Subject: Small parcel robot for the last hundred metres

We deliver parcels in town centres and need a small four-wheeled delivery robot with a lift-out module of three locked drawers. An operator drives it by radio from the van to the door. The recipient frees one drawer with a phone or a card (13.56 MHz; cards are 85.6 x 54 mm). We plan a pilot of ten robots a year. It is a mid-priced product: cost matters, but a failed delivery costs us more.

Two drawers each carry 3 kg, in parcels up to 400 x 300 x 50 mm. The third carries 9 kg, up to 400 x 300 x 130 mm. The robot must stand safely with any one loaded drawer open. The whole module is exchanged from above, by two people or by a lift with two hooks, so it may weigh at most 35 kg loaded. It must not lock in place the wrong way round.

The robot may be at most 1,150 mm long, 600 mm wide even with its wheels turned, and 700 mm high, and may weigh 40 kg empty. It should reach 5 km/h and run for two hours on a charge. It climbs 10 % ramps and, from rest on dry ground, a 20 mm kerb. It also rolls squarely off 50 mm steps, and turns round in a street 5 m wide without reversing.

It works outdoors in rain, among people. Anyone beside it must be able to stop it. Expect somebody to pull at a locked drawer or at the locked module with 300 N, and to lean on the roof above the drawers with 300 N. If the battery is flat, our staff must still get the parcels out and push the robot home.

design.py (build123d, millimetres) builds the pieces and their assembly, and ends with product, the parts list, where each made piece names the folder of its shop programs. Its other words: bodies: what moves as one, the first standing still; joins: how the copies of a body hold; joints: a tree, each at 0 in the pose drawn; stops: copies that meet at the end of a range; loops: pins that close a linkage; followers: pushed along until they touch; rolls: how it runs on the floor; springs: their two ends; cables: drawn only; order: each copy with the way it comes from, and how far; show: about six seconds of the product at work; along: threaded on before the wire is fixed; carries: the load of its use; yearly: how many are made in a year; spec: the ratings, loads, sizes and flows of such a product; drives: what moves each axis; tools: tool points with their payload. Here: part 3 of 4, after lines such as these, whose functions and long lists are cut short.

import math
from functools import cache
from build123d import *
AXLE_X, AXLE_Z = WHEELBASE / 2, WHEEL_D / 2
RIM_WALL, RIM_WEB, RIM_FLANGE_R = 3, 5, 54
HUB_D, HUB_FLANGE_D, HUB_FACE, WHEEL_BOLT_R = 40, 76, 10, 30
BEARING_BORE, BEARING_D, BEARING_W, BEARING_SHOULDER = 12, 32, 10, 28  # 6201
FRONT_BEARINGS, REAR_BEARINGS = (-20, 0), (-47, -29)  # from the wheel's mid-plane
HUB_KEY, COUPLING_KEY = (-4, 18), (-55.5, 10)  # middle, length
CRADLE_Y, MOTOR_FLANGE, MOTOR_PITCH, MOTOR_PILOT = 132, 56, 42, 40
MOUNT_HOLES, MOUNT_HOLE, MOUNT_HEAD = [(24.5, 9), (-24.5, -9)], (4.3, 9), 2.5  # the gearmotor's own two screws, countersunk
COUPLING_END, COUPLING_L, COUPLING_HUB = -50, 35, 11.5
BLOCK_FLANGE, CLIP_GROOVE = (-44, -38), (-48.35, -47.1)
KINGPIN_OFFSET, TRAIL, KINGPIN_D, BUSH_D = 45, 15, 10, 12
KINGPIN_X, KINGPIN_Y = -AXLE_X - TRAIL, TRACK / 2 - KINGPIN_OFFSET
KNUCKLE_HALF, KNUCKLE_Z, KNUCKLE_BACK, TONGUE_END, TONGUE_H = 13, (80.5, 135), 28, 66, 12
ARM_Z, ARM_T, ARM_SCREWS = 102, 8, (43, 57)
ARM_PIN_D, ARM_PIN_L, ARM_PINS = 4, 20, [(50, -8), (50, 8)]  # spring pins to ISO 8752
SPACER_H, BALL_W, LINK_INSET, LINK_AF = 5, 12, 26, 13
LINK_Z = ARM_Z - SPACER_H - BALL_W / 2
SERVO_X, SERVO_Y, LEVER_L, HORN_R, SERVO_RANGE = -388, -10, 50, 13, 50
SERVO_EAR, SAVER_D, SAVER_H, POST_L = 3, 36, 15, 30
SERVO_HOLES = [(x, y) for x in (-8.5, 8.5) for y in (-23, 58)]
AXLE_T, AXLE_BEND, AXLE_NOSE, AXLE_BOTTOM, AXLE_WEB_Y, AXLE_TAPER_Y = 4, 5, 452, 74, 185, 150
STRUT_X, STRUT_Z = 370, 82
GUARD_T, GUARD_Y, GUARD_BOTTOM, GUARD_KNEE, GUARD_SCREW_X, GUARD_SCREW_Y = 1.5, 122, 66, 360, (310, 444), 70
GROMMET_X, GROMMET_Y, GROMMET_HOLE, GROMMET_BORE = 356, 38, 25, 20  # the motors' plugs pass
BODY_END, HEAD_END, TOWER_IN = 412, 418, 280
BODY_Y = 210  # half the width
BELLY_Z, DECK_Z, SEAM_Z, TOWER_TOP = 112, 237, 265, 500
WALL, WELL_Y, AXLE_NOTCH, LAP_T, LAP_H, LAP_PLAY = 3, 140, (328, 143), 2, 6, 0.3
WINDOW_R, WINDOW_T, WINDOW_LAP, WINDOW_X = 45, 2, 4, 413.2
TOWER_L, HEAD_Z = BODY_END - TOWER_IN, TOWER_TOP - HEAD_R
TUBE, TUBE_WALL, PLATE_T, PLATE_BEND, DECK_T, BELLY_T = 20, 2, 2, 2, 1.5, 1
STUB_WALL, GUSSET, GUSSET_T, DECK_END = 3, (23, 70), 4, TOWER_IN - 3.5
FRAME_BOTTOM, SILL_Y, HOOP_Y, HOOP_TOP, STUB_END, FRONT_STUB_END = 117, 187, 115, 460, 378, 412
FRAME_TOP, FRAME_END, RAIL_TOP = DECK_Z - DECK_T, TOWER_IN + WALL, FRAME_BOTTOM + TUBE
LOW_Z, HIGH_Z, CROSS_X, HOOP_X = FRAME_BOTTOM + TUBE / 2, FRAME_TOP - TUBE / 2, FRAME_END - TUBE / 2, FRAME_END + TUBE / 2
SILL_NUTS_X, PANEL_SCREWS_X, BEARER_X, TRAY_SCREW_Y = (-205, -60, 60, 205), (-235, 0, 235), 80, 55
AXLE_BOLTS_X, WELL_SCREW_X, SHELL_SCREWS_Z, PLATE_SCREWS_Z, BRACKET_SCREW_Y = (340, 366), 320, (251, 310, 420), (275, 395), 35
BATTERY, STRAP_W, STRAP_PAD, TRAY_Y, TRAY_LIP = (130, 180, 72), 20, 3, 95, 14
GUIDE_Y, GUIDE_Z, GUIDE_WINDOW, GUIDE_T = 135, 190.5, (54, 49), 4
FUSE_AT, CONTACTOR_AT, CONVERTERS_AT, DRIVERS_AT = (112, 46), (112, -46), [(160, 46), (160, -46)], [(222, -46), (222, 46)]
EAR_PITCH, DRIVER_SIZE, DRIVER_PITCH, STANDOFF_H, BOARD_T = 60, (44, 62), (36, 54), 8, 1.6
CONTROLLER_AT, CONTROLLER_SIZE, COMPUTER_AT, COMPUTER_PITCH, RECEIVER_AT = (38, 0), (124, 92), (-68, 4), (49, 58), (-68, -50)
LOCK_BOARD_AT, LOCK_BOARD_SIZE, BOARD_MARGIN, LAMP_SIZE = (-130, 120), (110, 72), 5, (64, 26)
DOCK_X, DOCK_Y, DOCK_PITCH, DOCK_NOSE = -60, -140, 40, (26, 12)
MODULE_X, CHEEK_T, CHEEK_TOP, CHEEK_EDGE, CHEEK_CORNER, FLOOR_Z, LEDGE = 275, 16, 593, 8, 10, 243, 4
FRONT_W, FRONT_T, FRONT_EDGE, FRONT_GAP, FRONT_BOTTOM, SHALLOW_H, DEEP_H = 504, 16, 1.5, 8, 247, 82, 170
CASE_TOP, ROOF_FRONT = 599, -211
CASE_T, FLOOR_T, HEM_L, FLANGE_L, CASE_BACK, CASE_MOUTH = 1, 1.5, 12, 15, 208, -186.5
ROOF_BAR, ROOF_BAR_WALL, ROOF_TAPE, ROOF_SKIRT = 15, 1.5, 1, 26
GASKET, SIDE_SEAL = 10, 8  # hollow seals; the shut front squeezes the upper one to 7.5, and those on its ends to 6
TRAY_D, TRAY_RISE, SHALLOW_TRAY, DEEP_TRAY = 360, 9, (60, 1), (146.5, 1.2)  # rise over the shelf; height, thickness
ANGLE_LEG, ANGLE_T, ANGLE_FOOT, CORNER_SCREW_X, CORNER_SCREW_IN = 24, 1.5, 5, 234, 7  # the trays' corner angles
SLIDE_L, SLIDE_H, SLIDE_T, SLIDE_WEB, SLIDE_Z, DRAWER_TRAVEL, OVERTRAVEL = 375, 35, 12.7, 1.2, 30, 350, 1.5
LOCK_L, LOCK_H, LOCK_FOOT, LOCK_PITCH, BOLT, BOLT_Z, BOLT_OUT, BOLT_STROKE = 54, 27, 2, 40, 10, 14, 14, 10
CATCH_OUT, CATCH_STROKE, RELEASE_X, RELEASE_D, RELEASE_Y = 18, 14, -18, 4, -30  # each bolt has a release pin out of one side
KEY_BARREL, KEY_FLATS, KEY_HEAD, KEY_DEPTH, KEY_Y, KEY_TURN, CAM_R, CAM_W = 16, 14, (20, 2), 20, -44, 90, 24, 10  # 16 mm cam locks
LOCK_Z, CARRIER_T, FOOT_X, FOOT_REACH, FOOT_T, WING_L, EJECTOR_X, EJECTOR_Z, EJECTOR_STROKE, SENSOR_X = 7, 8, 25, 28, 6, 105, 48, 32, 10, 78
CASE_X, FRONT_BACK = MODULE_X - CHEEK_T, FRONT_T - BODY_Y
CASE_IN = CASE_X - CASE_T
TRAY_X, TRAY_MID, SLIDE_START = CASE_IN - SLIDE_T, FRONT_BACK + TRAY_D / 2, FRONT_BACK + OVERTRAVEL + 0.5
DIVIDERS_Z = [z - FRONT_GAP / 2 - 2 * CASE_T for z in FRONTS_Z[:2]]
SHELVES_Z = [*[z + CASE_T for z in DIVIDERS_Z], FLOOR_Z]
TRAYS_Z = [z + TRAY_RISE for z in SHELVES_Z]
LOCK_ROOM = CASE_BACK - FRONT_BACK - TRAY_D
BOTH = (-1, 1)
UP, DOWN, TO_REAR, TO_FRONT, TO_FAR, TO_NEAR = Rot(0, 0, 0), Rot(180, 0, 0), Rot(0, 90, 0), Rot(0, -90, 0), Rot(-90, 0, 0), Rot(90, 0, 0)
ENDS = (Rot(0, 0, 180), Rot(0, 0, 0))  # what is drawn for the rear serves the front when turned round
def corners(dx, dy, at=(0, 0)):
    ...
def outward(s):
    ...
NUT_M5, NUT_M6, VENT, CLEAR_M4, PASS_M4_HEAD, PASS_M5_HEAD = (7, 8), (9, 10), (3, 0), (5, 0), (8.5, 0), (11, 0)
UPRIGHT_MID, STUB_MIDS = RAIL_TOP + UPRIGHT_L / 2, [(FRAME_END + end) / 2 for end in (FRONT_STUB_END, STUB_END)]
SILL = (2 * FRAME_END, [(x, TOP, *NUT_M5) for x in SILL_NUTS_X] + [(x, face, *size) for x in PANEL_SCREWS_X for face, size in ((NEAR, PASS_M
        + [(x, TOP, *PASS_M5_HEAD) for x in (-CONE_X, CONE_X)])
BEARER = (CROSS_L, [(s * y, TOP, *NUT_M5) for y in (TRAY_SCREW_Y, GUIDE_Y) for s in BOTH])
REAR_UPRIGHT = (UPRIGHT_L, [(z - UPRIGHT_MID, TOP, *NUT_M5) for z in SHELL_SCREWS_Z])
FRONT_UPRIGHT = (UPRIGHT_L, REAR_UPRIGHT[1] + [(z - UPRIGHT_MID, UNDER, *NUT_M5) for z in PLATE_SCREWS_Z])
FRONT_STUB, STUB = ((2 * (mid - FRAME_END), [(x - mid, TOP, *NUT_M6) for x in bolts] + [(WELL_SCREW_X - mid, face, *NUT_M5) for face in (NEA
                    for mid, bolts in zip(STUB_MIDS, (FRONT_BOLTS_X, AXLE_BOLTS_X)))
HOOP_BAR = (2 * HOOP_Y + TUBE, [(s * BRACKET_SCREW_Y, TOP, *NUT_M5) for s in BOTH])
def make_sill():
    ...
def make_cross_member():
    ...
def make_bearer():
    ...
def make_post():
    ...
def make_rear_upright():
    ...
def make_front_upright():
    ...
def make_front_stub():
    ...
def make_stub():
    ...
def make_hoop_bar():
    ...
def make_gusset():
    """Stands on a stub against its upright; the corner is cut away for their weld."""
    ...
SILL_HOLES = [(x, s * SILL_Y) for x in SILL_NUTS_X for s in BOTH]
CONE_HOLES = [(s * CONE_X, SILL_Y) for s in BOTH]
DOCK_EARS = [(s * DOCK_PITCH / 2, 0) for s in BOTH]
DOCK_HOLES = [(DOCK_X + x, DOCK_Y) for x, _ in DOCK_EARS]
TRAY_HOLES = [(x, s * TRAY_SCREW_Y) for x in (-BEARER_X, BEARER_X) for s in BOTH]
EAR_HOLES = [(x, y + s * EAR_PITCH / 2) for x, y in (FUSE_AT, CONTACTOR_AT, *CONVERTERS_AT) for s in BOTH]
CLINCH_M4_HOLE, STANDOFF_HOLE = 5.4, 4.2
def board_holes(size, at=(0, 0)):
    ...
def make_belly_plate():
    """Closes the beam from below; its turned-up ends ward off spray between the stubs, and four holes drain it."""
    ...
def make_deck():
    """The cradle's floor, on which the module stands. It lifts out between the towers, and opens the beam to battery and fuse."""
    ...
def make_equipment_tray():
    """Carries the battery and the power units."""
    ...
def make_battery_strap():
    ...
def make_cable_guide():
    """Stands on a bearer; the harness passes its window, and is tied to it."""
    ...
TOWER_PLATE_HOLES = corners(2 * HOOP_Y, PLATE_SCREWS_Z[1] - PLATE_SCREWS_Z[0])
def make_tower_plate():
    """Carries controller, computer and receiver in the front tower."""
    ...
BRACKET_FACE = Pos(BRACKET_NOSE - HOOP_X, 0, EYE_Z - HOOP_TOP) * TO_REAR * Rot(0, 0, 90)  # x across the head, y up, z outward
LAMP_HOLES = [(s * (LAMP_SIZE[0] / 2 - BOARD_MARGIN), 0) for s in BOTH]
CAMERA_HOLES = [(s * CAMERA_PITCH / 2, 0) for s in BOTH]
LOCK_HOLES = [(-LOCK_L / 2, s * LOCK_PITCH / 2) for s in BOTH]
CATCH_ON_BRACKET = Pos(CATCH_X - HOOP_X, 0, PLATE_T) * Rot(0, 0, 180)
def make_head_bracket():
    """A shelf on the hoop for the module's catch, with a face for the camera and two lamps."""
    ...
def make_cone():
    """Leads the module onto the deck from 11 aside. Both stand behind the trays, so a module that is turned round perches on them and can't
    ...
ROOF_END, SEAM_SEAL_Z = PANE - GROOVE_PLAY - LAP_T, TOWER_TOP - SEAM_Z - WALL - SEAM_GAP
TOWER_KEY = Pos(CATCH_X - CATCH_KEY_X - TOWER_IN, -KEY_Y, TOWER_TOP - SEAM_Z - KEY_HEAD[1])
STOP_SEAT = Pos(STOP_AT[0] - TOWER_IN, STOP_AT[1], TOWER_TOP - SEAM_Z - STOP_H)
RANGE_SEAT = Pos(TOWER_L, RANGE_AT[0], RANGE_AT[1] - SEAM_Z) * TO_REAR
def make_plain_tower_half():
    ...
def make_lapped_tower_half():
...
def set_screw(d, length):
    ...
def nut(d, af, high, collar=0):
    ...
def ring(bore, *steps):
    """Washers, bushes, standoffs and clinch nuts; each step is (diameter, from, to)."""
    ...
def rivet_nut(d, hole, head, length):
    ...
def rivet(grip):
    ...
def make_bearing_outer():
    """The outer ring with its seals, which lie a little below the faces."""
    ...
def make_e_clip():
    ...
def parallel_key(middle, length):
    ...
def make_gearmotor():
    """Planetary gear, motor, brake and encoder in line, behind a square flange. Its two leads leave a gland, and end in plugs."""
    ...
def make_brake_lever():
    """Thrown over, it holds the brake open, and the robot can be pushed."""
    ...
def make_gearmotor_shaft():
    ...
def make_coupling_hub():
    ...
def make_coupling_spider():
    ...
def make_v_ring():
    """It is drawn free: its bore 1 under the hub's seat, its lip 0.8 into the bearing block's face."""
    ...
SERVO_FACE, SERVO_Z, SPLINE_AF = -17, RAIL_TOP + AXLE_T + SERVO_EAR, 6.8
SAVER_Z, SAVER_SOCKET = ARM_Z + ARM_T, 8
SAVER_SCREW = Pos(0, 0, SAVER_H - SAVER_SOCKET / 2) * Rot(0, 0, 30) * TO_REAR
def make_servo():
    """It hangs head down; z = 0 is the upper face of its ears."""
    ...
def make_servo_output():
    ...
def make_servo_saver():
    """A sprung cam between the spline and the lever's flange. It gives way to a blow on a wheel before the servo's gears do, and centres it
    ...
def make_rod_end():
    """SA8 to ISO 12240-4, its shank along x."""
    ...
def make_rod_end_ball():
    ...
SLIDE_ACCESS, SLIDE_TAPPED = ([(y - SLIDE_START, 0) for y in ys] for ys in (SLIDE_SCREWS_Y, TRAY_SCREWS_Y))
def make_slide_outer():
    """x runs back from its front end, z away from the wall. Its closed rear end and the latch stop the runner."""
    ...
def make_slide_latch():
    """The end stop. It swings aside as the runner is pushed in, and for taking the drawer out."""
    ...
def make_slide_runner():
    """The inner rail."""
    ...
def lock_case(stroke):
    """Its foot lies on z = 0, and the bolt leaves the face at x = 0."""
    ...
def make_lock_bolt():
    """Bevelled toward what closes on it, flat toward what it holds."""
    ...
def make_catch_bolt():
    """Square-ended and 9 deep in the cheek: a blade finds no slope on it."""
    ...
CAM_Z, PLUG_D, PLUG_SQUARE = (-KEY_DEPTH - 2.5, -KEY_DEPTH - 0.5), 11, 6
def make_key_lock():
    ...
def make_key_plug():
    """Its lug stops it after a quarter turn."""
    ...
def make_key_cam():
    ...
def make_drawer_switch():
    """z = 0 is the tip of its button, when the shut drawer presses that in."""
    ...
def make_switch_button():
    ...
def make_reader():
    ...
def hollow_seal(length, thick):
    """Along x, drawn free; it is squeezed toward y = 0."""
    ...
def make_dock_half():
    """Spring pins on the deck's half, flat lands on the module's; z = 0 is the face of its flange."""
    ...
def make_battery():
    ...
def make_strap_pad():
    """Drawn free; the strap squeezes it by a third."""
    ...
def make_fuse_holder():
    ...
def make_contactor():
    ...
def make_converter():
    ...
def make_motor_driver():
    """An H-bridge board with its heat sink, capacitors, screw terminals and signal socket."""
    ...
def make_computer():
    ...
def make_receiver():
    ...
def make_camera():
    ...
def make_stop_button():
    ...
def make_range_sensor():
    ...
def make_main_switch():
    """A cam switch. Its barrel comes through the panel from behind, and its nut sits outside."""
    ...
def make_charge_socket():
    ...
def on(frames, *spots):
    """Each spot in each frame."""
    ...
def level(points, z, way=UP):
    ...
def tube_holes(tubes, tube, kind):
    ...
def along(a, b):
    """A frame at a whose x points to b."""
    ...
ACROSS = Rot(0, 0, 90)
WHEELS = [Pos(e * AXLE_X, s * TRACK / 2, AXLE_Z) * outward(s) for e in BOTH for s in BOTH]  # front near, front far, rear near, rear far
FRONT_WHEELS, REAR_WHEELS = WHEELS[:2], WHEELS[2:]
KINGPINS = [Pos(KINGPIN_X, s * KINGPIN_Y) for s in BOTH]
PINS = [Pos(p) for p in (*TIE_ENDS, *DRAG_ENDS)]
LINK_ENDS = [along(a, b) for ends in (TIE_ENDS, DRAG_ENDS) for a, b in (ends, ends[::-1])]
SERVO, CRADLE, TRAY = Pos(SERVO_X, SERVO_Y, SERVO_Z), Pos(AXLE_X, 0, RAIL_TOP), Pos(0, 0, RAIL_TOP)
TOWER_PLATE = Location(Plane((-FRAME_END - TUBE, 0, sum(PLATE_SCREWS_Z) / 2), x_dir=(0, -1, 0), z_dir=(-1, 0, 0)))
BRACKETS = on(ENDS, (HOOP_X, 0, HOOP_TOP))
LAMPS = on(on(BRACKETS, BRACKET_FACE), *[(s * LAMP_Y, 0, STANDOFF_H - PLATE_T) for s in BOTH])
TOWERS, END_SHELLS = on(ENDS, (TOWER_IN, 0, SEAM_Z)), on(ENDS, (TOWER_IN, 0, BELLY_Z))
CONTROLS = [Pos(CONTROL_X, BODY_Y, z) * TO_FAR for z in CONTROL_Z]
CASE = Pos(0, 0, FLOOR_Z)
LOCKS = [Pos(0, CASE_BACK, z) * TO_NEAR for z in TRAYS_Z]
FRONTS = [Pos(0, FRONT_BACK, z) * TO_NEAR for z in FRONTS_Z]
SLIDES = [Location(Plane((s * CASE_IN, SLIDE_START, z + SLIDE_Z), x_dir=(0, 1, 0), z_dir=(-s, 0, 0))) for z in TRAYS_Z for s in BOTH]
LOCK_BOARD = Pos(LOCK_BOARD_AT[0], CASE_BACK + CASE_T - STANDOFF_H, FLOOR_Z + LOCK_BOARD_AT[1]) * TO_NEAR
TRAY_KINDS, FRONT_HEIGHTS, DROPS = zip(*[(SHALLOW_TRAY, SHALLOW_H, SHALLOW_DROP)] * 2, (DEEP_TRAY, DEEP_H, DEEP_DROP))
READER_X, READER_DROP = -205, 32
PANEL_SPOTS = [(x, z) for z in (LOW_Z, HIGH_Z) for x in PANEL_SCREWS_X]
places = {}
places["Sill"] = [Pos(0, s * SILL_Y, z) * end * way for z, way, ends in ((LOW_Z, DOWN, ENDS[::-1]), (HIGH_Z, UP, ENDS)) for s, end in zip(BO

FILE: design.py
places["Cross member"] = [Pos(e * CROSS_X, 0, z) * ACROSS * way for z, way in ((LOW_Z, DOWN), (HIGH_Z, UP)) for e in BOTH]
places["Bearer"] = [Pos(e * BEARER_X, 0, LOW_Z) * ACROSS for e in BOTH]
places["Post"] = [Pos(e * CROSS_X, s * SILL_Y, (LOW_Z + HIGH_Z) / 2) * Rot(0, -90 * e, 0) for e in BOTH for s in BOTH]
places["Front stub"], places["Stub"] = ([Pos(0, s * HOOP_Y, LOW_Z) * end * Pos(mid, 0) for s in BOTH] for end, mid in zip(ENDS, STUB_MIDS))
places["Front upright"], places["Rear upright"] = ([Pos(0, s * HOOP_Y, UPRIGHT_MID) * end * Pos(HOOP_X, 0) * TO_FRONT for s in BOTH] for end in ENDS)
places["Hoop bar"] = on(ENDS, Pos(HOOP_X, 0, HOOP_TOP - TUBE / 2) * ACROSS)
places["Gusset"] = [Pos(0, s * HOOP_Y, RAIL_TOP) * end * Pos(FRAME_END + TUBE, GUSSET_T / 2) * TO_NEAR for end in ENDS for s in BOTH]
places["Sill nut"] = tube_holes(places["Sill"], SILL, NUT_M5)
places["Bearer nut"] = tube_holes(places["Bearer"], BEARER, NUT_M5)
places["Front upright nut"] = tube_holes(places["Front upright"], FRONT_UPRIGHT, NUT_M5)
places["Rear upright nut"] = tube_holes(places["Rear upright"], REAR_UPRIGHT, NUT_M5)
places["Hoop nut"] = tube_holes(places["Hoop bar"], HOOP_BAR, NUT_M5)
places["Axle nut"] = tube_holes(places["Front stub"], FRONT_STUB, NUT_M6) + tube_holes(places["Stub"], STUB, NUT_M6)
places["Stub nut"] = [Pos(e * WELL_SCREW_X, s * (HOOP_Y + TUBE / 2), LOW_Z) * outward(s) for e in BOTH for s in BOTH]

places["Side panel"] = [Pos(0, s * (BODY_Y - WALL), (BELLY_Z + DECK_Z) / 2) * outward(s) for s in BOTH]
places["Panel boss"] = [Pos(x, s * (BODY_Y - WALL), z) * outward(-s) for s in BOTH for x, z in PANEL_SPOTS]
places["Panel screw"] = [Pos(x, s * (SILL_Y + TUBE / 2 - TUBE_WALL), z) * outward(-s) for s in BOTH for x, z in PANEL_SPOTS]

places["Belly plate"] = [Pos(0, 0, FRAME_BOTTOM - BELLY_T)]
places["Belly screw"] = level(SILL_HOLES, FRAME_BOTTOM - BELLY_T, DOWN)
places["Deck"] = [Pos(0, 0, FRAME_TOP)]
places["Deck screw"] = level(SILL_HOLES, DECK_Z)
places["Cone"] = level(CONE_HOLES, DECK_Z)
places["Cone screw"] = level(CONE_HOLES, FRAME_TOP, DOWN)
places["Dock socket"], places["Dock plug"] = [Pos(DOCK_X, DOCK_Y, FRAME_TOP)], [Pos(DOCK_X, DOCK_Y, FLOOR_Z) * DOWN]
places["Dock screw"] = level(DOCK_HOLES, DECK_Z) + level(DOCK_HOLES, FLOOR_Z - FLOOR_T, DOWN)

places["Plain end shell"] = places["Lapped end shell"] = END_SHELLS
places["Plain tower half"], places["Switch tower half"], places["Lapped tower half"] = TOWERS[:1], TOWERS[1:], TOWERS
places["Head window"] = places["Window seal"] = on(ENDS, Pos(WINDOW_X, 0, HEAD_Z) * TO_REAR * ACROSS)
places["Seam seal"] = on(TOWERS, (0, 0, SEAM_SEAL_Z))
places["Shell screw"] = on(ENDS, *[Pos(TOWER_IN, s * HOOP_Y, z) * TO_FRONT for s in BOTH for z in SHELL_SCREWS_Z])
places["Arch screw"] = on(places["Stub nut"], (0, 0, WELL_Y - HOOP_Y - TUBE / 2))
places["Stop button"], places["Main switch"], places["Charge socket"] = on(TOWERS, STOP_SEAT), CONTROLS[:1], CONTROLS[1:]
places["Range sensor"] = on(TOWERS, RANGE_SEAT)
places["Panel nut"] = on(on(TOWERS, STOP_SEAT, RANGE_SEAT) + places["Charge socket"], Pos(0, 0, -WALL) * DOWN) + places["Main switch"]  # the front tower's two come first

places["Tyre"] = places["Wheel cover"] = WHEELS
places["Rim half"] = on(WHEELS, DOWN, UP)
places["Rim plate"] = on(WHEELS, (0, 0, RIM_WEB))
places["Wheel screw"] = on(WHEELS, *level(WHEEL_BOLTS, RIM_WEB + PLATE_T))
places["Wheel washer"], places["Wheel nut"] = on(WHEELS, (0, 0, HUB_FACE)), on(WHEELS, (0, 0, HUB_FACE + 2))
places["Bearing inner ring"] = places["Bearing outer ring"] = on(FRONT_WHEELS, *[(0, 0, z) for z in FRONT_BEARINGS]) + on(REAR_WHEELS, *[(0, 0, z) for z in REAR_BEARINGS])
places["Front hub"] = places["Stub axle"] = FRONT_WHEELS
places["Bearing spacer"] = on(FRONT_WHEELS, (0, 0, FRONT_BEARINGS[0] + BEARING_W))
places["Drive spacer"] = on(REAR_WHEELS, (0, 0, REAR_BEARINGS[0] + BEARING_W))

for name in ("Rear hub", "Drive shaft", "Bearing block", "V-ring", "Hub key", "Coupling key"):
    places[name] = REAR_WHEELS
places["Drive cradle"] = places["Motor guard"] = [CRADLE]
places["Gearmotor"] = places["Brake lever"] = on(REAR_WHEELS, (0, 0, MOTOR_FACE))
places["Mount screw"] = on([CRADLE], *MOUNT_SINKS)
places["Gearmotor shaft"] = on(REAR_WHEELS, Pos(0, 0, MOTOR_FACE) * Rot(0, 0, 60))
places["Coupling hub"] = on(REAR_WHEELS, Pos(0, 0, COUPLING_END - COUPLING_L) * Rot(0, 0, 60), Pos(0, 0, COUPLING_END) * DOWN)
places["Coupling spider"] = places["Coupling hub"][::2]
places["Set screw"] = on(places["Coupling hub"], Pos(-BEARING_BORE / 2 - 8, 0, COUPLING_HUB / 2) * TO_FRONT)
places["Shaft clip"] = on(REAR_WHEELS, (0, 0, CLIP_GROOVE[0] + 0.05))
places["Coupling tube"] = on(REAR_WHEELS, (0, 0, MOTOR_FACE + AXLE_T))
places["Tie screw"] = on(REAR_WHEELS, *level(MOTOR_HOLES, BLOCK_FLANGE[1]))
places["Cradle strut"] = [Pos(STRUT_X, 0, STRUT_Z) * ACROSS]
places["Strut screw"] = [Pos(STRUT_X, s * (CRADLE_Y + AXLE_T), STRUT_Z) * outward(s) for s in BOTH]
places["Grommet"] = [Pos(GROMMET_X, s * GROMMET_Y, RAIL_TOP) for s in BOTH]
GUARD_SPOTS = [[(x, s * GUARD_SCREW_Y) for s in BOTH] for x in GUARD_SCREW_X]
places["Guard nut"] = level(GUARD_SPOTS[0], FRAME_BOTTOM) + level(GUARD_SPOTS[1], RAIL_TOP - GUARD_T, DOWN)
places["Guard screw"] = level(GUARD_SPOTS[0], FRAME_BOTTOM - BELLY_T - GUARD_T, DOWN) + level(GUARD_SPOTS[1], RAIL_TOP + AXLE_T)
places["Axle screw"] = on(places["Axle nut"], (0, 0, AXLE_T))

places["Front axle"] = [Pos(KINGPIN_X, 0, RAIL_TOP)]
places["Knuckle"] = on(KINGPINS, (0, 0, AXLE_Z))
places["Kingpin"] = on(KINGPINS, (0, 0, RAIL_TOP + AXLE_T))
places["Kingpin bush"] = on(KINGPINS, Pos(0, 0, KNUCKLE_Z[0]) * DOWN, (0, 0, KNUCKLE_Z[1]))
places["Seat washer"], places["Thrust washer"] = (on(KINGPINS, (0, 0, z)) for z in (AXLE_BOTTOM + AXLE_T, RAIL_TOP - 1))
places["Kingpin washer"], places["Kingpin nut"] = (on(KINGPINS, Pos(0, 0, AXLE_BOTTOM - z) * DOWN) for z in (0, 1.6))
places["Stub axle washer"], places["Stub axle nut"] = (on(FRONT_WHEELS, Pos(0, 0, STUB_FACE - 2 * KNUCKLE_HALF - z) * DOWN) for z in (0, 2))
places["Steering arm"] = [KINGPINS[0] * Pos(0, 0, ARM_Z), KINGPINS[1] * Pos(0, 0, ARM_Z + ARM_T) * DOWN]
places["Arm screw"] = on(KINGPINS, *[(x, 0, ARM_Z + ARM_T) for x in ARM_SCREWS])
places["Arm pin"] = on(KINGPINS, *level(ARM_PINS, ARM_Z + ARM_T - ARM_PIN_L))
places["Stop screw"], places["Stop nut"] = (on([Pos(KINGPIN_X, 0)], *level(STOP_HOLES, z, way)) for z, way in ((AXLE_BOTTOM + AXLE_T, UP), (AXLE_BOTTOM, DOWN)))
places["Servo"] = places["Servo output"] = [SERVO]
places["Servo screw"], places["Servo nut"] = on([SERVO], *SERVO_HOLES), on([SERVO], *level(SERVO_HOLES, -SERVO_EAR - AXLE_T, DOWN))
places["Servo lever"], places["Servo saver"], places["Post bush"] = ([Pos(SERVO_X, SERVO_Y, z)] for z in (ARM_Z, SAVER_Z, AXLE_BOTTOM + AXLE_T))
places["Saver screw"], places["Lever post"] = on(places["Servo saver"], SAVER_SCREW * Pos(0, 0, SPLINE_AF / 2 + 8)), on(places["Servo lever"], DOWN)
places["Lever screw"] = on(places["Servo lever"], *level(HORN_HOLES, 0, DOWN))
places["Rod end"] = places["Rod end ball"] = LINK_ENDS
places["Link nut"] = on(LINK_ENDS, Pos(LINK_INSET, 0) * TO_FRONT)
places["Tie rod"], places["Drag link"] = ([along((a + b) / 2, b)] for a, b in (TIE_ENDS, DRAG_ENDS))
places["Link spacer"] = on(PINS, Pos(0, 0, ARM_Z - LINK_Z) * DOWN, (0, 0, LINK_Z - ARM_Z))
places["Link screw"] = on(PINS, Pos(0, 0, LINK_Z - ARM_Z) * DOWN)

TRAY_TOP = RAIL_TOP + PLATE_T
places["Equipment tray"], places["Battery"] = [TRAY], [Pos(0, 0, TRAY_TOP)]
places["Battery strap"] = [Pos(0, s * TRAY_SCREW_Y, TRAY_TOP) for s in BOTH]
places["Strap pad"] = on(places["Battery strap"], (0, 0, BATTERY[2] + STRAP_PAD))
places["Cable guide"] = level(corners(2 * BEARER_X, 2 * GUIDE_Y), RAIL_TOP)
places["Guide screw"] = on(places["Cable guide"], (0, 0, GUIDE_T))
places["Strap screw"] = level(TRAY_HOLES, TRAY_TOP + PLATE_T)
places["Fuse holder"], places["Contactor"], places["Converter 12 V"], places["Converter 5 V"] = ([at] for at in level((FUSE_AT, CONTACTOR_AT, *CONVERTERS_AT), TRAY_TOP))
places["Unit nut"], places["Unit screw"] = level(EAR_HOLES, RAIL_TOP, DOWN), level(EAR_HOLES, TRAY_TOP + 3)
places["Motor driver"] = level(DRIVERS_AT, RAIL_TOP + STANDOFF_H)
places["Tower plate"] = [TOWER_PLATE]
places["Plate screw"] = on([TOWER_PLATE], *level(TOWER_PLATE_HOLES, PLATE_T))
places["Controller board"], places["Computer"] = ([TOWER_PLATE * Pos(*at, STANDOFF_H)] for at in (CONTROLLER_AT, COMPUTER_AT))
places["Receiver"] = [TOWER_PLATE * Pos(*RECEIVER_AT, PLATE_T)]
places["Head bracket"], places["Lamp board"], places["Lock board"] = BRACKETS, LAMPS, [LOCK_BOARD]
places["Bracket screw"] = on(places["Hoop nut"], (0, 0, PLATE_T))
places["Camera"] = on(BRACKETS, BRACKET_FACE)
places["Camera screw"] = on(places["Camera"], *level(CAMERA_HOLES, -PLATE_T, DOWN))
places["Catch"] = places["Catch bolt"] = on(BRACKETS, CATCH_ON_BRACKET)
places["Catch nut"], places["Catch screw"] = on(places["Catch"], *level(LOCK_HOLES, -PLATE_T, DOWN)), on(places["Catch"], *level(LOCK_HOLES, LOCK_FOOT))
BOARD_HOLES = {"Driver": ("Motor driver", corners(*DRIVER_PITCH)), "Controller": ("Controller board", board_holes(CONTROLLER_SIZE)), "Computer": ("Computer", corners(*COMPUTER_PITCH)),
               "Lamp": ("Lamp board", LAMP_HOLES), "Lock board": ("Lock board", board_holes(LOCK_BOARD_SIZE))}
for name, (board, spots) in BOARD_HOLES.items():
    places[f"{name} standoff"], places[f"{name} screw"] = on(places[board], *level(spots, -STANDOFF_H)), on(places[board], *level(spots, BOARD_T))

places["Case floor"], places["Case back"], places["Case top"] = [CASE], [CASE * Pos(0, CASE_BACK)], [Pos(0, 0, CASE_TOP)]
places["Left case side"], places["Right case side"] = ([CASE * Pos(e * CASE_X, 0)] for e in BOTH)
places["Divider"] = [Pos(0, 0, z) for z in DIVIDERS_Z]
places["Floor rivet"] = level(FLOOR_RIVETS, FLOOR_Z + CASE_T)
ROOF_LAP = {z: CASE_T * (z > CASE_H - FLANGE_L) for _, z in SIDE_RIVETS + REAR_RIVETS}
places["Case rivet"] = [CASE * Pos(e * (CASE_X + ROOF_LAP[z]), y, z) * Rot(0, 90 * e, 0) for e in BOTH for y, z in SIDE_RIVETS]
places["Case rivet"] += [CASE * Pos(x, CASE_BACK + CASE_T + ROOF_LAP[z], z) * TO_FAR for x, z in REAR_RIVETS]
places["Roof bar"], places["Roof tape"] = ([CASE * Pos(0, y, z) for y in ROOF_BARS_Y] for z in (WALL_H - ROOF_BAR / 2, WALL_H))
places["Cheek"] = on(ENDS, Location(Plane((CASE_X, 0, FLOOR_Z), x_dir=(0, 1, 0), z_dir=(1, 0, 0))))
places["Gasket"] = [Pos(0, CASE_MOUTH, z - GASKET / 2) * Rot(0, 0, 180) for z in (CASE_TOP - CASE_T, *DIVIDERS_Z)]
places["Slide"] = places["Slide latch"] = places["Slide runner"] = SLIDES
places["Slide screw"] = on(SLIDES, *level(SLIDE_ACCESS, SLIDE_WEB))
places["Tray screw"] = [slide * Pos(*p, SLIDE_T + TRAY_KINDS[k // 2][1]) for k, slide in enumerate(SLIDES) for p in SLIDE_TAPPED]
TRAYS = [Pos(0, TRAY_MID, z) for z in TRAYS_Z]
places["Shallow tray"], places["Deep tray"], places["Shallow front"], places["Deep front"] = TRAYS[:2], TRAYS[2:], FRONTS[:2], FRONTS[2:]
places["Front screw"] = [front * Pos(x, z + drop, -tray[1]) * DOWN for front, tray, drop in zip(FRONTS, TRAY_KINDS, DROPS) for x, z in front_screws(tray)]
places["Corner screw"] = [front * Pos(x, z + drop, -tray[1] - ANGLE_T) * DOWN for front, tray, drop in zip(FRONTS, TRAY_KINDS, DROPS) for x, z in corner_screws(tray)]
ANGLES = [at * Pos(0, 0, ANGLE_FOOT + angle_height(tray) / 2) * turn * Pos(tray[1] - TRAY_X, tray[1] - TRAY_D / 2) for at, tray in zip(TRAYS, TRAY_KINDS) for turn in on(ENDS, UP, DOWN)]
SIDE_SEALS = [front * Pos(s * FRONT_W / 2, h / 2, FRONT_T - FRONT_EDGE - 2 - GASKET / 2) * Rot(0, 0, -90 * s) for front, h in zip(FRONTS, FRONT_HEIGHTS) for s in BOTH]
places["Shallow angle"], places["Deep angle"], places["Shallow side seal"], places["Deep side seal"] = ANGLES[:8], ANGLES[8:], SIDE_SEALS[:4], SIDE_SEALS[4:]
places["Reader"] = [front * Pos(READER_X, h - READER_DROP, FRONT_T - WALL) for front, h in zip(FRONTS, FRONT_HEIGHTS)]
places["Striker"], places["Lock carrier"] = [Pos(0, 0, z) for z in TRAYS_Z], LOCKS
places["Shallow striker rivet"] = on(places["Striker"][:2], *level(STRIKER_RIVETS, SHALLOW_TRAY[1]))
places["Deep striker rivet"] = on(places["Striker"][2:], *level(STRIKER_RIVETS, DEEP_TRAY[1]))
places["Foot nut"] = [at for z, t in zip(SHELVES_Z, (CASE_T, CASE_T, FLOOR_T)) for at in level(FOOT_HOLES, z - t, DOWN)]
places["Foot screw"] = [at for z in SHELVES_Z for at in level(FOOT_HOLES, z + FOOT_T)]
places["Lock"] = places["Lock bolt"] = on(LOCKS, Pos(0, LOCK_Z, CARRIER_T) * Rot(0, 0, -90))
places["Lock stud"], places["Lock nut"] = (on(places["Lock"], *level(LOCK_HOLES, z)) for z in (-CARRIER_T - CASE_T, LOCK_FOOT))
places["Ejector"] = places["Ejector spring"] = on(LOCKS, (EJECTOR_X, EJECTOR_Z))
places["Drawer switch"] = places["Switch button"] = on(LOCKS, (SENSOR_X, EJECTOR_Z, LOCK_ROOM))
places["Switch screw"] = on(places["Drawer switch"], *[Pos(x, SENSOR_HALF, z) * TO_FAR for x, z in SENSOR_HOLES])
# Three key locks in the case's back free the drawers, and one in each tower's top its catch. At rest each cam points the way of its bolt
DRAWER_KEYS, CATCH_KEYS = [CASE * Pos(x, CASE_BACK + CASE_T, z) * TO_FAR for x, z in KEY_HOLES], on(TOWERS, TOWER_KEY * Rot(0, 0, 180))
places["Key lock"] = DRAWER_KEYS + CATCH_KEYS
places["Key plug"] = places["Key cam"] = on(DRAWER_KEYS, Rot(0, 0, KEY_TURN)) + CATCH_KEYS
places["Key nut"] = on(DRAWER_KEYS, Pos(0, 0, -CASE_T) * DOWN) + on(CATCH_KEYS, Pos(0, 0, -WALL) * DOWN)
places["Cam screw"] = on(places["Key cam"], Pos(0, 0, CAM_Z[0]) * DOWN)

if __name__ == "__main__":
    assembly = Compound(children=[
        *[at * make_sill() for at in places["Sill"]],  # Sill
        *[at * make_cross_member() for at in places["Cross member"]],  # Cross member
        *[at * make_bearer() for at in places["Bearer"]],  # Bearer
        *[at * make_post() for at in places["Post"]],  # Post
        *[at * make_front_stub() for at in places["Front stub"]],  # Front stub
        *[at * make_stub() for at in places["Stub"]],  # Stub
        *[at * make_front_upright() for at in places["Front upright"]],  # Front upright
        *[at * make_rear_upright() for at in places["Rear upright"]],  # Rear upright
        *[at * make_hoop_bar() for at in places["Hoop bar"]],  # Hoop bar
        *[at * make_gusset() for at in places["Gusset"]],  # Gusset
        *[at * rivet_nut(5, *NUT_M5, 12) for at in places["Sill nut"]],  # Sill nut
        *[at * rivet_nut(5, *NUT_M5, 12) for at in places["Bearer nut"]],  # Bearer nut
        *[at * rivet_nut(5, *NUT_M5, 12) for at in places["Front upright nut"]],  # Front upright nut
        *[at * rivet_nut(5, *NUT_M5, 12) for at in places["Rear upright nut"]],  # Rear upright nut
        *[at * rivet_nut(5, *NUT_M5, 12) for at in places["Hoop nut"]],  # Hoop nut
        *[at * rivet_nut(5, *NUT_M5, 12) for at in places["Stub nut"]],  # Stub nut
        *[at * rivet_nut(6, *NUT_M6, 14) for at in places["Axle nut"]],  # Axle nut
        *[at * make_side_panel() for at in places["Side panel"]],  # Side panel
        *[at * ring(4, (20, 0, 1.2), (8, 0, 10)) for at in places["Panel boss"]],  # Panel boss
        *[at * button_screw(4, 8) for at in places["Panel screw"]],  # Panel screw
        *[at * make_belly_plate() for at in places["Belly plate"]],  # Belly plate
        *[at * button_screw(5, 10) for at in places["Belly screw"]],  # Belly screw
        *[at * make_deck() for at in places["Deck"]],  # Deck
        *[at * button_screw(5, 10) for at in places["Deck screw"]],  # Deck screw
        *[at * make_cone() for at in places["Cone"]],  # Cone
        *[at * button_screw(5, 12) for at in places["Cone screw"]],  # Cone screw
        *[at * make_dock_half() for at in places["Dock socket"]],  # Dock socket
        *[at * make_dock_half() for at in places["Dock plug"]],  # Dock plug
        *[at * button_screw(3, 6) for at in places["Dock screw"]],  # Dock screw
        *[at * make_plain_end_shell() for at in places["Plain end shell"]],  # Plain end shell
        *[at * make_lapped_end_shell() for at in places["Lapped end shell"]],  # Lapped end shell
        *[at * make_plain_tower_half() for at in places["Plain tower half"]],  # Plain tower half
        *[at * make_switch_tower_half() for at in places["Switch tower half"]],  # Switch tower half
        *[at * make_lapped_tower_half() for at in places["Lapped tower half"]],  # Lapped tower half
        *[at * make_head_window() for at in places["Head window"]],  # Head window
        *[at * make_window_seal() for at in places["Window seal"]],  # Window seal
        *[at * make_seam_seal() for at in places["Seam seal"]],  # Seam seal
        *[at * button_screw(5, 12) for at in places["Shell screw"]],  # Shell screw
        *[at * button_screw(5, 25) for at in places["Arch screw"]],  # Arch screw
        *[at * make_stop_button() for at in places["Stop button"]],  # Stop button
        *[at * make_main_switch() for at in places["Main switch"]],  # Main switch
        *[at * make_charge_socket() for at in places["Charge socket"]],  # Charge socket
        *[at * make_range_sensor() for at in places["Range sensor"]],  # Range sensor
        *[at * nut(22, 26, 4) for at in places["Panel nut"]],  # Panel nut
        *[at * make_tyre() for at in places["Tyre"]],  # Tyre
        *[at * make_rim_half() for at in places["Rim half"]],  # Rim half
        *[at * make_rim_plate() for at in places["Rim plate"]],  # Rim plate
        *[at * make_wheel_cover() for at in places["Wheel cover"]],  # Wheel cover
        *[at * button_screw(6, 20) for at in places["Wheel screw"]],  # Wheel screw
        *[at * ring(10.5, (20, 0, 2)) for at in places["Wheel washer"]],  # Wheel washer
        *[at * nut(10, *LOCKNUTS[10]) for at in places["Wheel nut"]],  # Wheel nut
        *[at * ring(BEARING_BORE, (18.4, 0, BEARING_W)) for at in places["Bearing inner ring"]],  # Bearing inner ring
        *[at * make_bearing_outer() for at in places["Bearing outer ring"]],  # Bearing outer ring
        *[at * make_front_hub() for at in places["Front hub"]],  # Front hub
        *[at * make_bearing_spacer() for at in places["Bearing spacer"]],  # Bearing spacer
        *[at * make_stub_axle() for at in places["Stub axle"]],  # Stub axle
        *[at * make_rear_hub() for at in places["Rear hub"]],  # Rear hub
        *[at * make_drive_shaft() for at in places["Drive shaft"]],  # Drive shaft
        *[at * make_drive_spacer() for at in places["Drive spacer"]],  # Drive spacer
        *[at * make_bearing_block() for at in places["Bearing block"]],  # Bearing block
        *[at * make_coupling_tube() for at in places["Coupling tube"]],  # Coupling tube
        *[at * make_v_ring() for at in places["V-ring"]],  # V-ring
        *[at * parallel_key(*HUB_KEY) for at in places["Hub key"]],  # Hub key
        *[at * parallel_key(*COUPLING_KEY) for at in places["Coupling key"]],  # Coupling key
        *[at * make_drive_cradle() for at in places["Drive cradle"]],  # Drive cradle
        *[at * make_cradle_strut() for at in places["Cradle strut"]],  # Cradle strut
        *[at * cap_screw(8, 20) for at in places["Strut screw"]],  # Strut screw
        *[at * make_motor_guard() for at in places["Motor guard"]],  # Motor guard
        *[at * make_gearmotor() for at in places["Gearmotor"]],  # Gearmotor
        *[at * make_gearmotor_shaft() for at in places["Gearmotor shaft"]],  # Gearmotor shaft
        *[at * make_brake_lever() for at in places["Brake lever"]],  # Brake lever
        *[at * make_mount_screw() for at in places["Mount screw"]],  # Mount screw
        *[at * make_coupling_hub() for at in places["Coupling hub"]],  # Coupling hub
        *[at * make_coupling_spider() for at in places["Coupling spider"]],  # Coupling spider
        *[at * set_screw(4, 8) for at in places["Set screw"]],  # Set screw
        *[at * make_e_clip() for at in places["Shaft clip"]],  # Shaft clip
        *[at * cap_screw(5, 65) for at in places["Tie screw"]],  # Tie screw
        *[at * ring(GROMMET_BORE, (GROMMET_HOLE + 1, -1.5, 0), (GROMMET_HOLE, 0, AXLE_T), (GROMMET_HOLE + 4, AXLE_T, AXLE_T + 1.5)) for at in places["Grommet"]],  # Grommet
        *[at * ring(4, (CLINCH_M4_HOLE, -0.9, 0), (7.9, 0, 2)) for at in places["Guard nut"]],  # Guard nut
        *[at * button_screw(4, 8) for at in places["Guard screw"]],  # Guard screw
        *[at * button_screw(6, 16) for at in places["Axle screw"]],  # Axle screw
        *[at * make_front_axle() for at in places["Front axle"]],  # Front axle
        *[at * make_knuckle() for at in places["Knuckle"]],  # Knuckle

        *[at * make_kingpin() for at in places["Kingpin"]],  # Kingpin
        *[at * ring(KINGPIN_D + 0.02, (BUSH_D + 0.04, -11, 0), (18, 0, 1)) for at in places["Kingpin bush"]],  # Kingpin bush
        *[at * ring(KINGPIN_D + 0.2, (20, 0, 1)) for at in places["Thrust washer"]],  # Thrust washer
        *[at * ring(8.1, (20, 0, 1)) for at in places["Seat washer"]],  # Seat washer
        *[at * ring(8.4, (16, 0, 1.6)) for at in places["Kingpin washer"]],  # Kingpin washer
        *[at * nut(8, *LOCKNUTS[8]) for at in places["Kingpin nut"]],  # Kingpin nut
        *[at * ring(10.5, (20, 0, 2)) for at in places["Stub axle washer"]],  # Stub axle washer
        *[at * nut(10, *LOCKNUTS[10]) for at in places["Stub axle nut"]],  # Stub axle nut
        *[at * make_steering_arm() for at in places["Steering arm"]],  # Steering arm
        *[at * button_screw(6, 20) for at in places["Arm screw"]],  # Arm screw
        *[at * ring(2.4, (ARM_PIN_D, 0, ARM_PIN_L)) for at in places["Arm pin"]],  # Arm pin
        *[at * cap_screw(5, 12) for at in places["Stop screw"]],  # Stop screw
        *[at * nut(5, *LOCKNUTS[5]) for at in places["Stop nut"]],  # Stop nut
        *[at * make_servo() for at in places["Servo"]],  # Servo
        *[at * make_servo_output() for at in places["Servo output"]],  # Servo output
        *[at * button_screw(4, 14) for at in places["Servo screw"]],  # Servo screw
        *[at * nut(4, *LOCKNUTS[4]) for at in places["Servo nut"]],  # Servo nut
        *[at * make_servo_saver() for at in places["Servo saver"]],  # Servo saver
        *[at * set_screw(4, 8) for at in places["Saver screw"]],  # Saver screw
        *[at * make_servo_lever() for at in places["Servo lever"]],  # Servo lever
        *[at * button_screw(4, 14) for at in places["Lever screw"]],  # Lever screw
        *[at * make_lever_post() for at in places["Lever post"]],  # Lever post
        *[at * ring(KINGPIN_D + 0.02, (BUSH_D + 0.04, -5, 0), (18, 0, 1)) for at in places["Post bush"]],  # Post bush
        *[at * make_rod_end() for at in places["Rod end"]],  # Rod end
        *[at * make_rod_end_ball() for at in places["Rod end ball"]],  # Rod end ball
        *[at * nut(8, 13, 4) for at in places["Link nut"]],  # Link nut
        *[at * make_tie_rod() for at in places["Tie rod"]],  # Tie rod
        *[at * make_drag_link() for at in places["Drag link"]],  # Drag link
        *[at * make_link_spacer() for at in places["Link spacer"]],  # Link spacer
        *[at * cap_screw(8, 30) for at in places["Link screw"]],  # Link screw
        *[at * make_equipment_tray() for at in places["Equipment tray"]],  # Equipment tray
        *[at * make_battery() for at in places["Battery"]],  # Battery
        *[at * make_battery_strap() for at in places["Battery strap"]],  # Battery strap
        *[at * make_strap_pad() for at in places["Strap pad"]],  # Strap pad
        *[at * button_screw(5, 12) for at in places["Strap screw"]],  # Strap screw
        *[at * make_cable_guide() for at in places["Cable guide"]],  # Cable guide
        *[at * button_screw(5, 12) for at in places["Guide screw"]],  # Guide screw
        *[at * make_fuse_holder() for at in places["Fuse holder"]],  # Fuse holder
        *[at * make_contactor() for at in places["Contactor"]],  # Contactor
        *[at * make_converter() for at in places["Converter 12 V"]],  # Converter 12 V
        *[at * make_converter() for at in places["Converter 5 V"]],  # Converter 5 V
        *[at * ring(4, (CLINCH_M4_HOLE, -0.9, 0), (7.9, 0, 2)) for at in places["Unit nut"]],  # Unit nut
        *[at * button_screw(4, 8) for at in places["Unit screw"]],  # Unit screw
        *[at * make_motor_driver() for at in places["Motor driver"]],  # Motor driver
        *[at * ring(3, (STANDOFF_HOLE, 0, STANDOFF_H)) for at in places["Driver standoff"]],  # Driver standoff
        *[at * button_screw(3, 6) for at in places["Driver screw"]],  # Driver screw
        *[at * make_tower_plate() for at in places["Tower plate"]],  # Tower plate
        *[at * button_screw(5, 10) for at in places["Plate screw"]],  # Plate screw
        *[at * make_controller_board() for at in places["Controller board"]],  # Controller board
        *[at * ring(3, (STANDOFF_HOLE, 0, STANDOFF_H)) for at in places["Controller standoff"]],  # Controller standoff
        *[at * button_screw(3, 6) for at in places["Controller screw"]],  # Controller screw
        *[at * make_computer() for at in places["Computer"]],  # Computer
        *[at * ring(2.5, (STANDOFF_HOLE, 0, STANDOFF_H)) for at in places["Computer standoff"]],  # Computer standoff
        *[at * button_screw(2.5, 6) for at in places["Computer screw"]],  # Computer screw
        *[at * make_receiver() for at in places["Receiver"]],  # Receiver
        *[at * make_head_bracket() for at in places["Head bracket"]],  # Head bracket
        *[at * button_screw(5, 10) for at in places["Bracket screw"]],  # Bracket screw
        *[at * make_lamp_board() for at in places["Lamp board"]],  # Lamp board
        *[at * ring(3, (STANDOFF_HOLE, 0, STANDOFF_H)) for at in places["Lamp standoff"]],  # Lamp standoff
        *[at * button_screw(3, 6) for at in places["Lamp screw"]],  # Lamp screw
        *[at * make_camera() for at in places["Camera"]],  # Camera
        *[at * button_screw(3, 6) for at in places["Camera screw"]],  # Camera screw
        *[at * lock_case(CATCH_STROKE) for at in places["Catch"]],  # Catch
        *[at * make_catch_bolt() for at in places["Catch bolt"]],  # Catch bolt
        *[at * ring(4, (CLINCH_M4_HOLE, -0.9, 0), (7.9, 0, 2)) for at in places["Catch nut"]],  # Catch nut
        *[at * button_screw(4, 8) for at in places["Catch screw"]],  # Catch screw
        *[at * make_case_floor() for at in places["Case floor"]],  # Case floor
        *[at * make_left_case_side() for at in places["Left case side"]],  # Left case side
        *[at * make_right_case_side() for at in places["Right case side"]],  # Right case side
        *[at * make_case_back() for at in places["Case back"]],  # Case back
        *[at * make_case_top() for at in places["Case top"]],  # Case top
        *[at * make_roof_bar() for at in places["Roof bar"]],  # Roof bar
        *[at * make_roof_tape() for at in places["Roof tape"]],  # Roof tape
        *[at * make_divider() for at in places["Divider"]],  # Divider
        *[at * rivet(2.5) for at in places["Floor rivet"]],  # Floor rivet
        *[at * rivet(2) for at in places["Case rivet"]],  # Case rivet
        *[at * make_cheek() for at in places["Cheek"]],  # Cheek
        *[at * hollow_seal(2 * CASE_IN - 1, GASKET) for at in places["Gasket"]],  # Gasket
        *[at * make_slide_outer() for at in places["Slide"]],  # Slide
        *[at * make_slide_latch() for at in places["Slide latch"]],  # Slide latch
        *[at * make_slide_runner() for at in places["Slide runner"]],  # Slide runner
        *[at * tapping_screw(3.5, 13) for at in places["Slide screw"]],  # Slide screw
        *[at * button_screw(4, 6) for at in places["Tray screw"]],  # Tray screw
        *[at * make_shallow_tray() for at in places["Shallow tray"]],  # Shallow tray
        *[at * make_deep_tray() for at in places["Deep tray"]],  # Deep tray
        *[at * make_shallow_angle() for at in places["Shallow angle"]],  # Shallow angle
        *[at * make_deep_angle() for at in places["Deep angle"]],  # Deep angle
        *[at * make_shallow_front() for at in places["Shallow front"]],  # Shallow front
        *[at * make_deep_front() for at in places["Deep front"]],  # Deep front
        *[at * tapping_screw(3.5, 9.5) for at in places["Front screw"]],  # Front screw
        *[at * tapping_screw(3.5, 9.5) for at in places["Corner screw"]],  # Corner screw
        *[at * hollow_seal(SHALLOW_H - 4, SIDE_SEAL) for at in places["Shallow side seal"]],  # Shallow side seal
        *[at * hollow_seal(DEEP_H - 4, SIDE_SEAL) for at in places["Deep side seal"]],  # Deep side seal
        *[at * make_reader() for at in places["Reader"]],  # Reader
        *[at * make_striker() for at in places["Striker"]],  # Striker
        *[at * rivet(3) for at in places["Shallow striker rivet"]],  # Shallow striker rivet
        *[at * rivet(3.2) for at in places["Deep striker rivet"]],  # Deep striker rivet
        *[at * make_lock_carrier() for at in places["Lock carrier"]],  # Lock carrier
        *[at * lock_case(BOLT_STROKE) for at in places["Lock"]],  # Lock
        *[at * make_lock_bolt() for at in places["Lock bolt"]],  # Lock bolt
        *[at * ring(4, (CLINCH_M4_HOLE, -0.9, 0), (7.9, 0, 2)) for at in places["Foot nut"]],  # Foot nut
        *[at * button_screw(4, 10) for at in places["Foot screw"]],  # Foot screw
        *[at * ring(0, (4, 0, 18)) for at in places["Lock stud"]],  # Lock stud
        *[at * nut(4, *LOCKNUTS[4]) for at in places["Lock nut"]],  # Lock nut
        *[at * make_key_lock() for at in places["Key lock"]],  # Key lock
        *[at * make_key_plug() for at in places["Key plug"]],  # Key plug
        *[at * nut(KEY_BARREL, 19, 3) for at in places["Key nut"]],  # Key nut
        *[at * make_key_cam() for at in places["Key cam"]],  # Key cam
        *[at * button_screw(4, 6) for at in places["Cam screw"]],  # Cam screw
        *[at * make_ejector() for at in places["Ejector"]],  # Ejector
        *[at * make_ejector_spring() for at in places["Ejector spring"]],  # Ejector spring
        *[at * make_drawer_switch() for at in places["Drawer switch"]],  # Drawer switch
        *[at * make_switch_button() for at in places["Switch button"]],  # Switch button
        *[at * tapping_screw(2.2, 13) for at in places["Switch screw"]],  # Switch screw
        *[at * make_lock_board() for at in places["Lock board"]],  # Lock board
        *[at * ring(3, (STANDOFF_HOLE, 0, STANDOFF_H)) for at in places["Lock board standoff"]],  # Lock board standoff
        *[at * button_screw(3, 6) for at in places["Lock board screw"]],  # Lock board screw
    ])


# ================================================================ the product
SHEET, BAR = "aluminium 5052-H32", "aluminium 6061-T6"
STEEL, SHAFT_STEEL, STAINLESS = "mild steel S235", "alloy steel 42CrMo4", "stainless steel 303"
BODY_GREY, CHEEK_GREY, DARK, BLACK, BLUE, NAVY = "#48535b paint", "#5c606a paint", "#2c333a paint", "black paint", "#1673e0 plastic", "#08203f paint"
GEARMOTOR = "geared DC motor 24 V 100 W, 20:1, with spring-applied brake 12 V and its hand release, Hall encoder and leads"
STEERING_SERVO = "sealed metal-geared servo 24 V, 300:1, 10 N m, with position sensor"
DEADBOLT = "fail-secure two-wire motor deadbolt 12 V 0.6 A, draws while powered and relocks itself, IP65, 40 N, 14 mm stroke, with bolt switch and a release pin that lifts its deadlock, holds 500 N"
# Ejector, seal, switch and a loaded drawer on a 10 % fall press on a bolt with 35 N. With a hand's pull of 20 N on top, it takes 26 N to draw.
LATCH = "motor-driven sprung bolt lock 12 V 0.6 A, draws 40 N, 10 mm stroke, with release pin, holds 500 N"
CAM_LOCK = "cam lock 16 x 20, keyed alike, quarter turn with detent, IP65"
BALL_SLIDE = "full-extension ball slide 35 x 12.7 x 375 with end stops and hold-out detent, 20 kg a pair"
MICROSWITCH = "sealed door switch with a sprung button of 6 mm travel, 30 V 0.1 A"
ROD_END = "rod end SA8, M8, ISO 12240-4"
SIDE_STRIP = "self-adhesive hollow seal 10 x 8 of closed-cell EPDM sponge, slip-coated"
PITCHES = {3: 0.5, 4: 0.7, 5: 0.8, 6: 1, 8: 1.25, 16: 1, 22: 1}


def thread(d, start, end, male=False):
    return {"male": male, "d": d, "pitch": PITCHES[d], "from": list(start), "to": list(end)}


def tapped(d, spots, z0, z1):
    return [thread(d, (x, y, z0), (x, y, z1)) for x, y in spots]


def made(folder, material, finish):
    return {"folder": folder, "material": material, "finish": finish}


def bought(name, finish, grams, threads=()):
    return {"bought": name, "finish": finish, "grams": grams, **({"threads": threads} if threads else {})}


RIVET_NUT_M5 = bought("countersunk rivet nut M5", "zinc steel", 2, tapped(5, [(0, 0)], 0, -12))
BARREL = [thread(22, (0, 0, 0), (0, 0, -16), male=True)]
pieces = {
    "Sill": made("sill", BAR, BLACK),
    "Cross member": made("cross_member", BAR, BLACK),
    "Bearer": made("bearer", BAR, BLACK),
    "Post": made("post", BAR, BLACK),
    "Front stub": made("front_stub", BAR, BLACK),
    "Stub": made("stub", BAR, BLACK),
    "Front upright": made("front_upright", BAR, BLACK),
    "Rear upright": made("rear_upright", BAR, BLACK),
    "Hoop bar": made("hoop_bar", BAR, BLACK),
    "Gusset": made("gusset", SHEET, BLACK),
    "Sill nut": RIVET_NUT_M5,
    "Bearer nut": RIVET_NUT_M5,
    "Front upright nut": RIVET_NUT_M5,
    "Rear upright nut": RIVET_NUT_M5,
    "Hoop nut": RIVET_NUT_M5,
    "Stub nut": RIVET_NUT_M5,
    "Axle nut": bought("countersunk rivet nut M6", "zinc steel", 3, tapped(6, [(0, 0)], 0, -14)),
    "Side panel": made("side_panel", "ASA", BODY_GREY),
    "Panel boss": bought("bonding nut M4 x 10 on a 20 mm head", "stainless steel", 5, tapped(4, [(0, 0)], 10, 0)),
    "Panel screw": {"bought": "ISO7380 M4x8"},
    "Belly plate": made("belly_plate", SHEET, DARK),
    "Belly screw": {"bought": "ISO7380 M5x10"},
    "Deck": made("deck", SHEET, DARK),
    "Deck screw": {"bought": "ISO7380 M5x10"},
    "Cone": made("cone", "acetal (POM)", "black plastic"),
    "Cone screw": {"bought": "ISO7380 M5x12"},
    "Dock socket": bought("spring-pin docking socket, 5 poles, 12 V 3 A, 3 mm pin travel, leading ground and trailing seat pin", "black plastic", 10, tapped(3, DOCK_EARS, 0, -5)),
    "Dock plug": bought("docking plug with flat lands, 5 poles, 12 V 3 A", "black plastic", 10, tapped(3, DOCK_EARS, 0, -5)),
    "Dock screw": {"bought": "ISO7380 M3x6"},
    "Plain end shell": made("plain_end_shell", "PA12", BODY_GREY),
    "Lapped end shell": made("lapped_end_shell", "PA12", BODY_GREY),
    "Plain tower half": made("plain_tower_half", "resin", BODY_GREY),
    "Switch tower half": made("switch_tower_half", "resin", BODY_GREY),
    "Lapped tower half": made("lapped_tower_half", "resin", BODY_GREY),
    "Head window": made("head_window", "PC", "clear"),
    "Window seal": {**bought("edge channel for 2 mm glazing, made up as a ring", "black rubber", 12), "material": "rubber EPDM"},
    "Seam seal": {**bought("self-adhesive closed-cell EPDM foam strip 6 x 2", "black rubber", 0.3), "material": "foam"},
    "Shell screw": {"bought": "ISO7380 M5x12"},
    "Arch screw": {"bought": "ISO7380 M5x25"},
    "Stop button": bought("latching emergency stop button 22 mm, 1 NC, 24 V 6 A, IP65", "red plastic", 45, BARREL),
    "Main switch": bought("rotary cam switch for a 22 mm hole, 24 V 32 A, IP65", "black plastic", 90, [thread(22, (0, 0, -WALL), (0, 0, 7), male=True)]),
    "Charge socket": bought("keyed charge socket 22 mm with cap, 29 V 5 A, IP65", "black plastic", 30, BARREL),
    "Range sensor": bought("ultrasonic range sensor for a 22 mm hole, 0.1 to 3 m, 60 degree beam, 12 V 0.05 A, IP67", "black plastic", 25, BARREL),
    "Panel nut": bought("panel nut M22 x 1", "zinc steel", 6, tapped(22, [(0, 0)], 0, 4)),
    "Tyre": {**bought("foam-filled scooter tyre 200 x 50", "#1c1e24 rubber", 400), "material": "rubber NR"},
    "Rim half": made("rim_half", "PA12", "black plastic"),
    "Rim plate": made("rim_plate", SHEET, "aluminium"),
    "Wheel cover": made("wheel_cover", "PA12", BODY_GREY),
    "Wheel screw": {"bought": "ISO7380 M6x20"},
    "Wheel washer": {"bought": "ISO7089 M10"},
    "Wheel nut": {"bought": "ISO7040 M10"},
    "Bearing inner ring": {"bought": "BEARING 6201"},
    "Bearing outer ring": {"bought": "BEARING 6201"},
    "Front hub": made("front_hub", BAR, "aluminium"),
    "Bearing spacer": made("bearing_spacer", STAINLESS, "stainless steel"),
    "Stub axle": made("stub_axle", SHAFT_STEEL, "zinc steel"),
    "Rear hub": made("rear_hub", BAR, "aluminium"),
    "Drive shaft": made("drive_shaft", SHAFT_STEEL, "zinc steel"),
    "Drive spacer": made("drive_spacer", STAINLESS, "stainless steel"),
    "Bearing block": made("bearing_block", BAR, "aluminium"),
    "Coupling tube": made("coupling_tube", BAR, "aluminium"),
    "V-ring": {**bought("V-ring seal VA-35", "black rubber", 2), "material": "rubber NBR"},
    "Hub key": bought("parallel key DIN 6885 A 4 x 4 x 18", "steel", 2),
    "Coupling key": bought("parallel key DIN 6885 A 4 x 4 x 10", "steel", 1),
    "Drive cradle": made("drive_cradle", SHEET, DARK),
    "Cradle strut": made("cradle_strut", BAR, "aluminium"),
    "Strut screw": {"bought": "ISO4762 M8x20"},
    "Motor guard": made("motor_guard", SHEET, DARK),
    "Gearmotor": bought(GEARMOTOR, "steel", 900, tapped(5, MOTOR_HOLES, 0, -8) + tapped(4, MOUNT_HOLES, 0, -8)),
    "Gearmotor shaft": bought(GEARMOTOR, "steel", 35),
    "Brake lever": bought(GEARMOTOR, "red plastic", 5),
    "Mount screw": {"bought": "ISO10642 M4x10"},
    "Coupling hub": bought("jaw coupling hub 30 mm, bore 12 with keyway, 12.5 N m", "aluminium", 22, [thread(4, (-15, 0, COUPLING_HUB / 2), (-6, 0, COUPLING_HUB / 2))]),
    "Coupling spider": {**bought("jaw coupling spider 30 mm, 98 Shore A", "red plastic", 5), "material": "TPU"},
    "Set screw": {"bought": "ISO4026 M4x8"},
    "Shaft clip": {"bought": "DIN6799 10"},
    "Tie screw": {"bought": "ISO4762 M5x65"},
    "Grommet": {**bought("grommet 20 x 25 for a 4 mm panel", "black rubber", 2), "material": "rubber EPDM"},
    "Guard nut": {"bought": "CLINCH M4"},
    "Guard screw": {"bought": "ISO7380 M4x8"},
    "Axle screw": {"bought": "ISO7380 M6x16"},
    "Front axle": made("front_axle", SHEET, DARK),
    "Knuckle": made("knuckle", BAR, "aluminium"),
    "Kingpin": made("kingpin", SHAFT_STEEL, "zinc steel"),
    "Kingpin bush": bought("flanged bronze bush 10 x 12 x 12", "bronze", 5),
    "Thrust washer": bought("hardened thrust washer 10 x 20 x 1", "stainless steel", 2),
    "Seat washer": bought("hardened thrust washer 8 x 20 x 1", "stainless steel", 2),
    "Kingpin washer": {"bought": "ISO7089 M8"},
    "Kingpin nut": {"bought": "ISO7040 M8"},
    "Stub axle washer": {"bought": "ISO7089 M10"},
    "Stub axle nut": {"bought": "ISO7040 M10"},
    "Steering arm": made("steering_arm", STEEL, "zinc steel"),
    "Arm screw": {"bought": "ISO7380 M6x20"},
    "Arm pin": bought("spring pin ISO 8752 4 x 20", "stainless steel", 1),
    "Stop screw": {"bought": "ISO4762 M5x12"},
    "Stop nut": {"bought": "ISO7040 M5"},
    "Servo": bought(STEERING_SERVO, "black plastic", 165),
    "Servo output": bought(STEERING_SERVO, "steel", 10),
    "Servo screw": {"bought": "ISO7380 M4x14"},
    "Servo nut": {"bought": "ISO10511 M4"},
    "Servo saver": bought("servo saver for an 8 mm spline, gives way at 10 N m", "aluminium", 40, [*tapped(4, HORN_HOLES, 0, SAVER_H - 7), thread(4, *[(SAVER_SCREW * Pos(0, 0, r)).position for r in (12, 3.5)])]),
    "Saver screw": {"bought": "ISO4026 M4x8"},
    "Servo lever": made("servo_lever", STEEL, "zinc steel"),
    "Lever screw": {"bought": "ISO7380 M4x14"},
    "Lever post": bought("shoulder screw ISO 7379 10 x 30, M8", "stainless steel", 32, [thread(8, (0, 0, 0), (0, 0, -13), male=True)]),
    "Post bush": bought("flanged bronze bush 10 x 12 x 6", "bronze", 3),
    "Rod end": bought(ROD_END, "zinc steel", 30, [thread(8, (14, 0, 0), (42, 0, 0), male=True)]),
    "Rod end ball": bought(ROD_END, "chrome", 8),
    "Link nut": {"bought": "ISO4035 M8"},
    "Tie rod": made("tie_rod", BAR, "aluminium"),
    "Drag link": made("drag_link", BAR, "aluminium"),
    "Link spacer": made("link_spacer", STAINLESS, "stainless steel"),
    "Link screw": {"bought": "ISO4762 M8x30"},
    "Equipment tray": made("equipment_tray", SHEET, "aluminium"),
    "Battery": bought("sealed lithium-ion battery 24 V 10 Ah, 30 A, IP65, with protection circuit, thermistor, SMBus gauge and fused charge port", "#20407a plastic", 2000),
    "Battery strap": made("battery_strap", SHEET, "aluminium"),
    "Strap pad": {**bought("self-adhesive EPDM foam strip 20 x 4.5", "black rubber", 1.5), "material": "foam"},
    "Strap screw": {"bought": "ISO7380 M5x12"},
    "Cable guide": made("cable_guide", "PA12", "black plastic"),
    "Guide screw": {"bought": "ISO7380 M5x12"},
    "Fuse holder": bought("MIDI fuse holder with fuse 32 V 30 A", "black plastic", 35),
    "Contactor": bought("contactor 24 V 40 A, coil 12 V 2 W", "black plastic", 70),
    "Converter 12 V": bought("potted DC-DC converter 24 V to 12 V 5 A, with current limit and input fuse", "aluminium", 75),
    "Converter 5 V": bought("potted DC-DC converter 24 V to 5 V 5 A, with current limit and input fuse", "aluminium", 75),
    "Unit nut": {"bought": "CLINCH M4"},
    "Unit screw": {"bought": "ISO7380 M4x8"},
    "Motor driver": bought("lacquered brushed motor driver 24 V, 13 A, 30 A peak", "#b02018 plastic", 40),
    "Driver standoff": {"bought": "STANDOFF M3x8"},
    "Driver screw": {"bought": "ISO7380 M3x6"},
    "Tower plate": made("tower_plate", SHEET, "aluminium"),
    "Plate screw": {"bought": "ISO7380 M5x10"},
    "Controller board": made("controller_board", "FR4", "green plastic"),
    "Controller standoff": {"bought": "STANDOFF M3x8"},
    "Controller screw": {"bought": "ISO7380 M3x6"},
    "Computer": bought("lacquered single-board computer 5 V 6 W with Wi-Fi, for the cameras", "green plastic", 55),
    "Computer standoff": {"bought": "STANDOFF M2.5x8"},
    "Computer screw": {"bought": "ISO7380 M2.5x6"},
    "Receiver": bought("radio control receiver 2.4 GHz, 5 V, with fail-safe", "black plastic", 15),
    "Head bracket": made("head_bracket", SHEET, BLACK),
    "Bracket screw": {"bought": "ISO7380 M5x10"},
    "Lamp board": made("lamp_board", "FR4", "white plastic"),
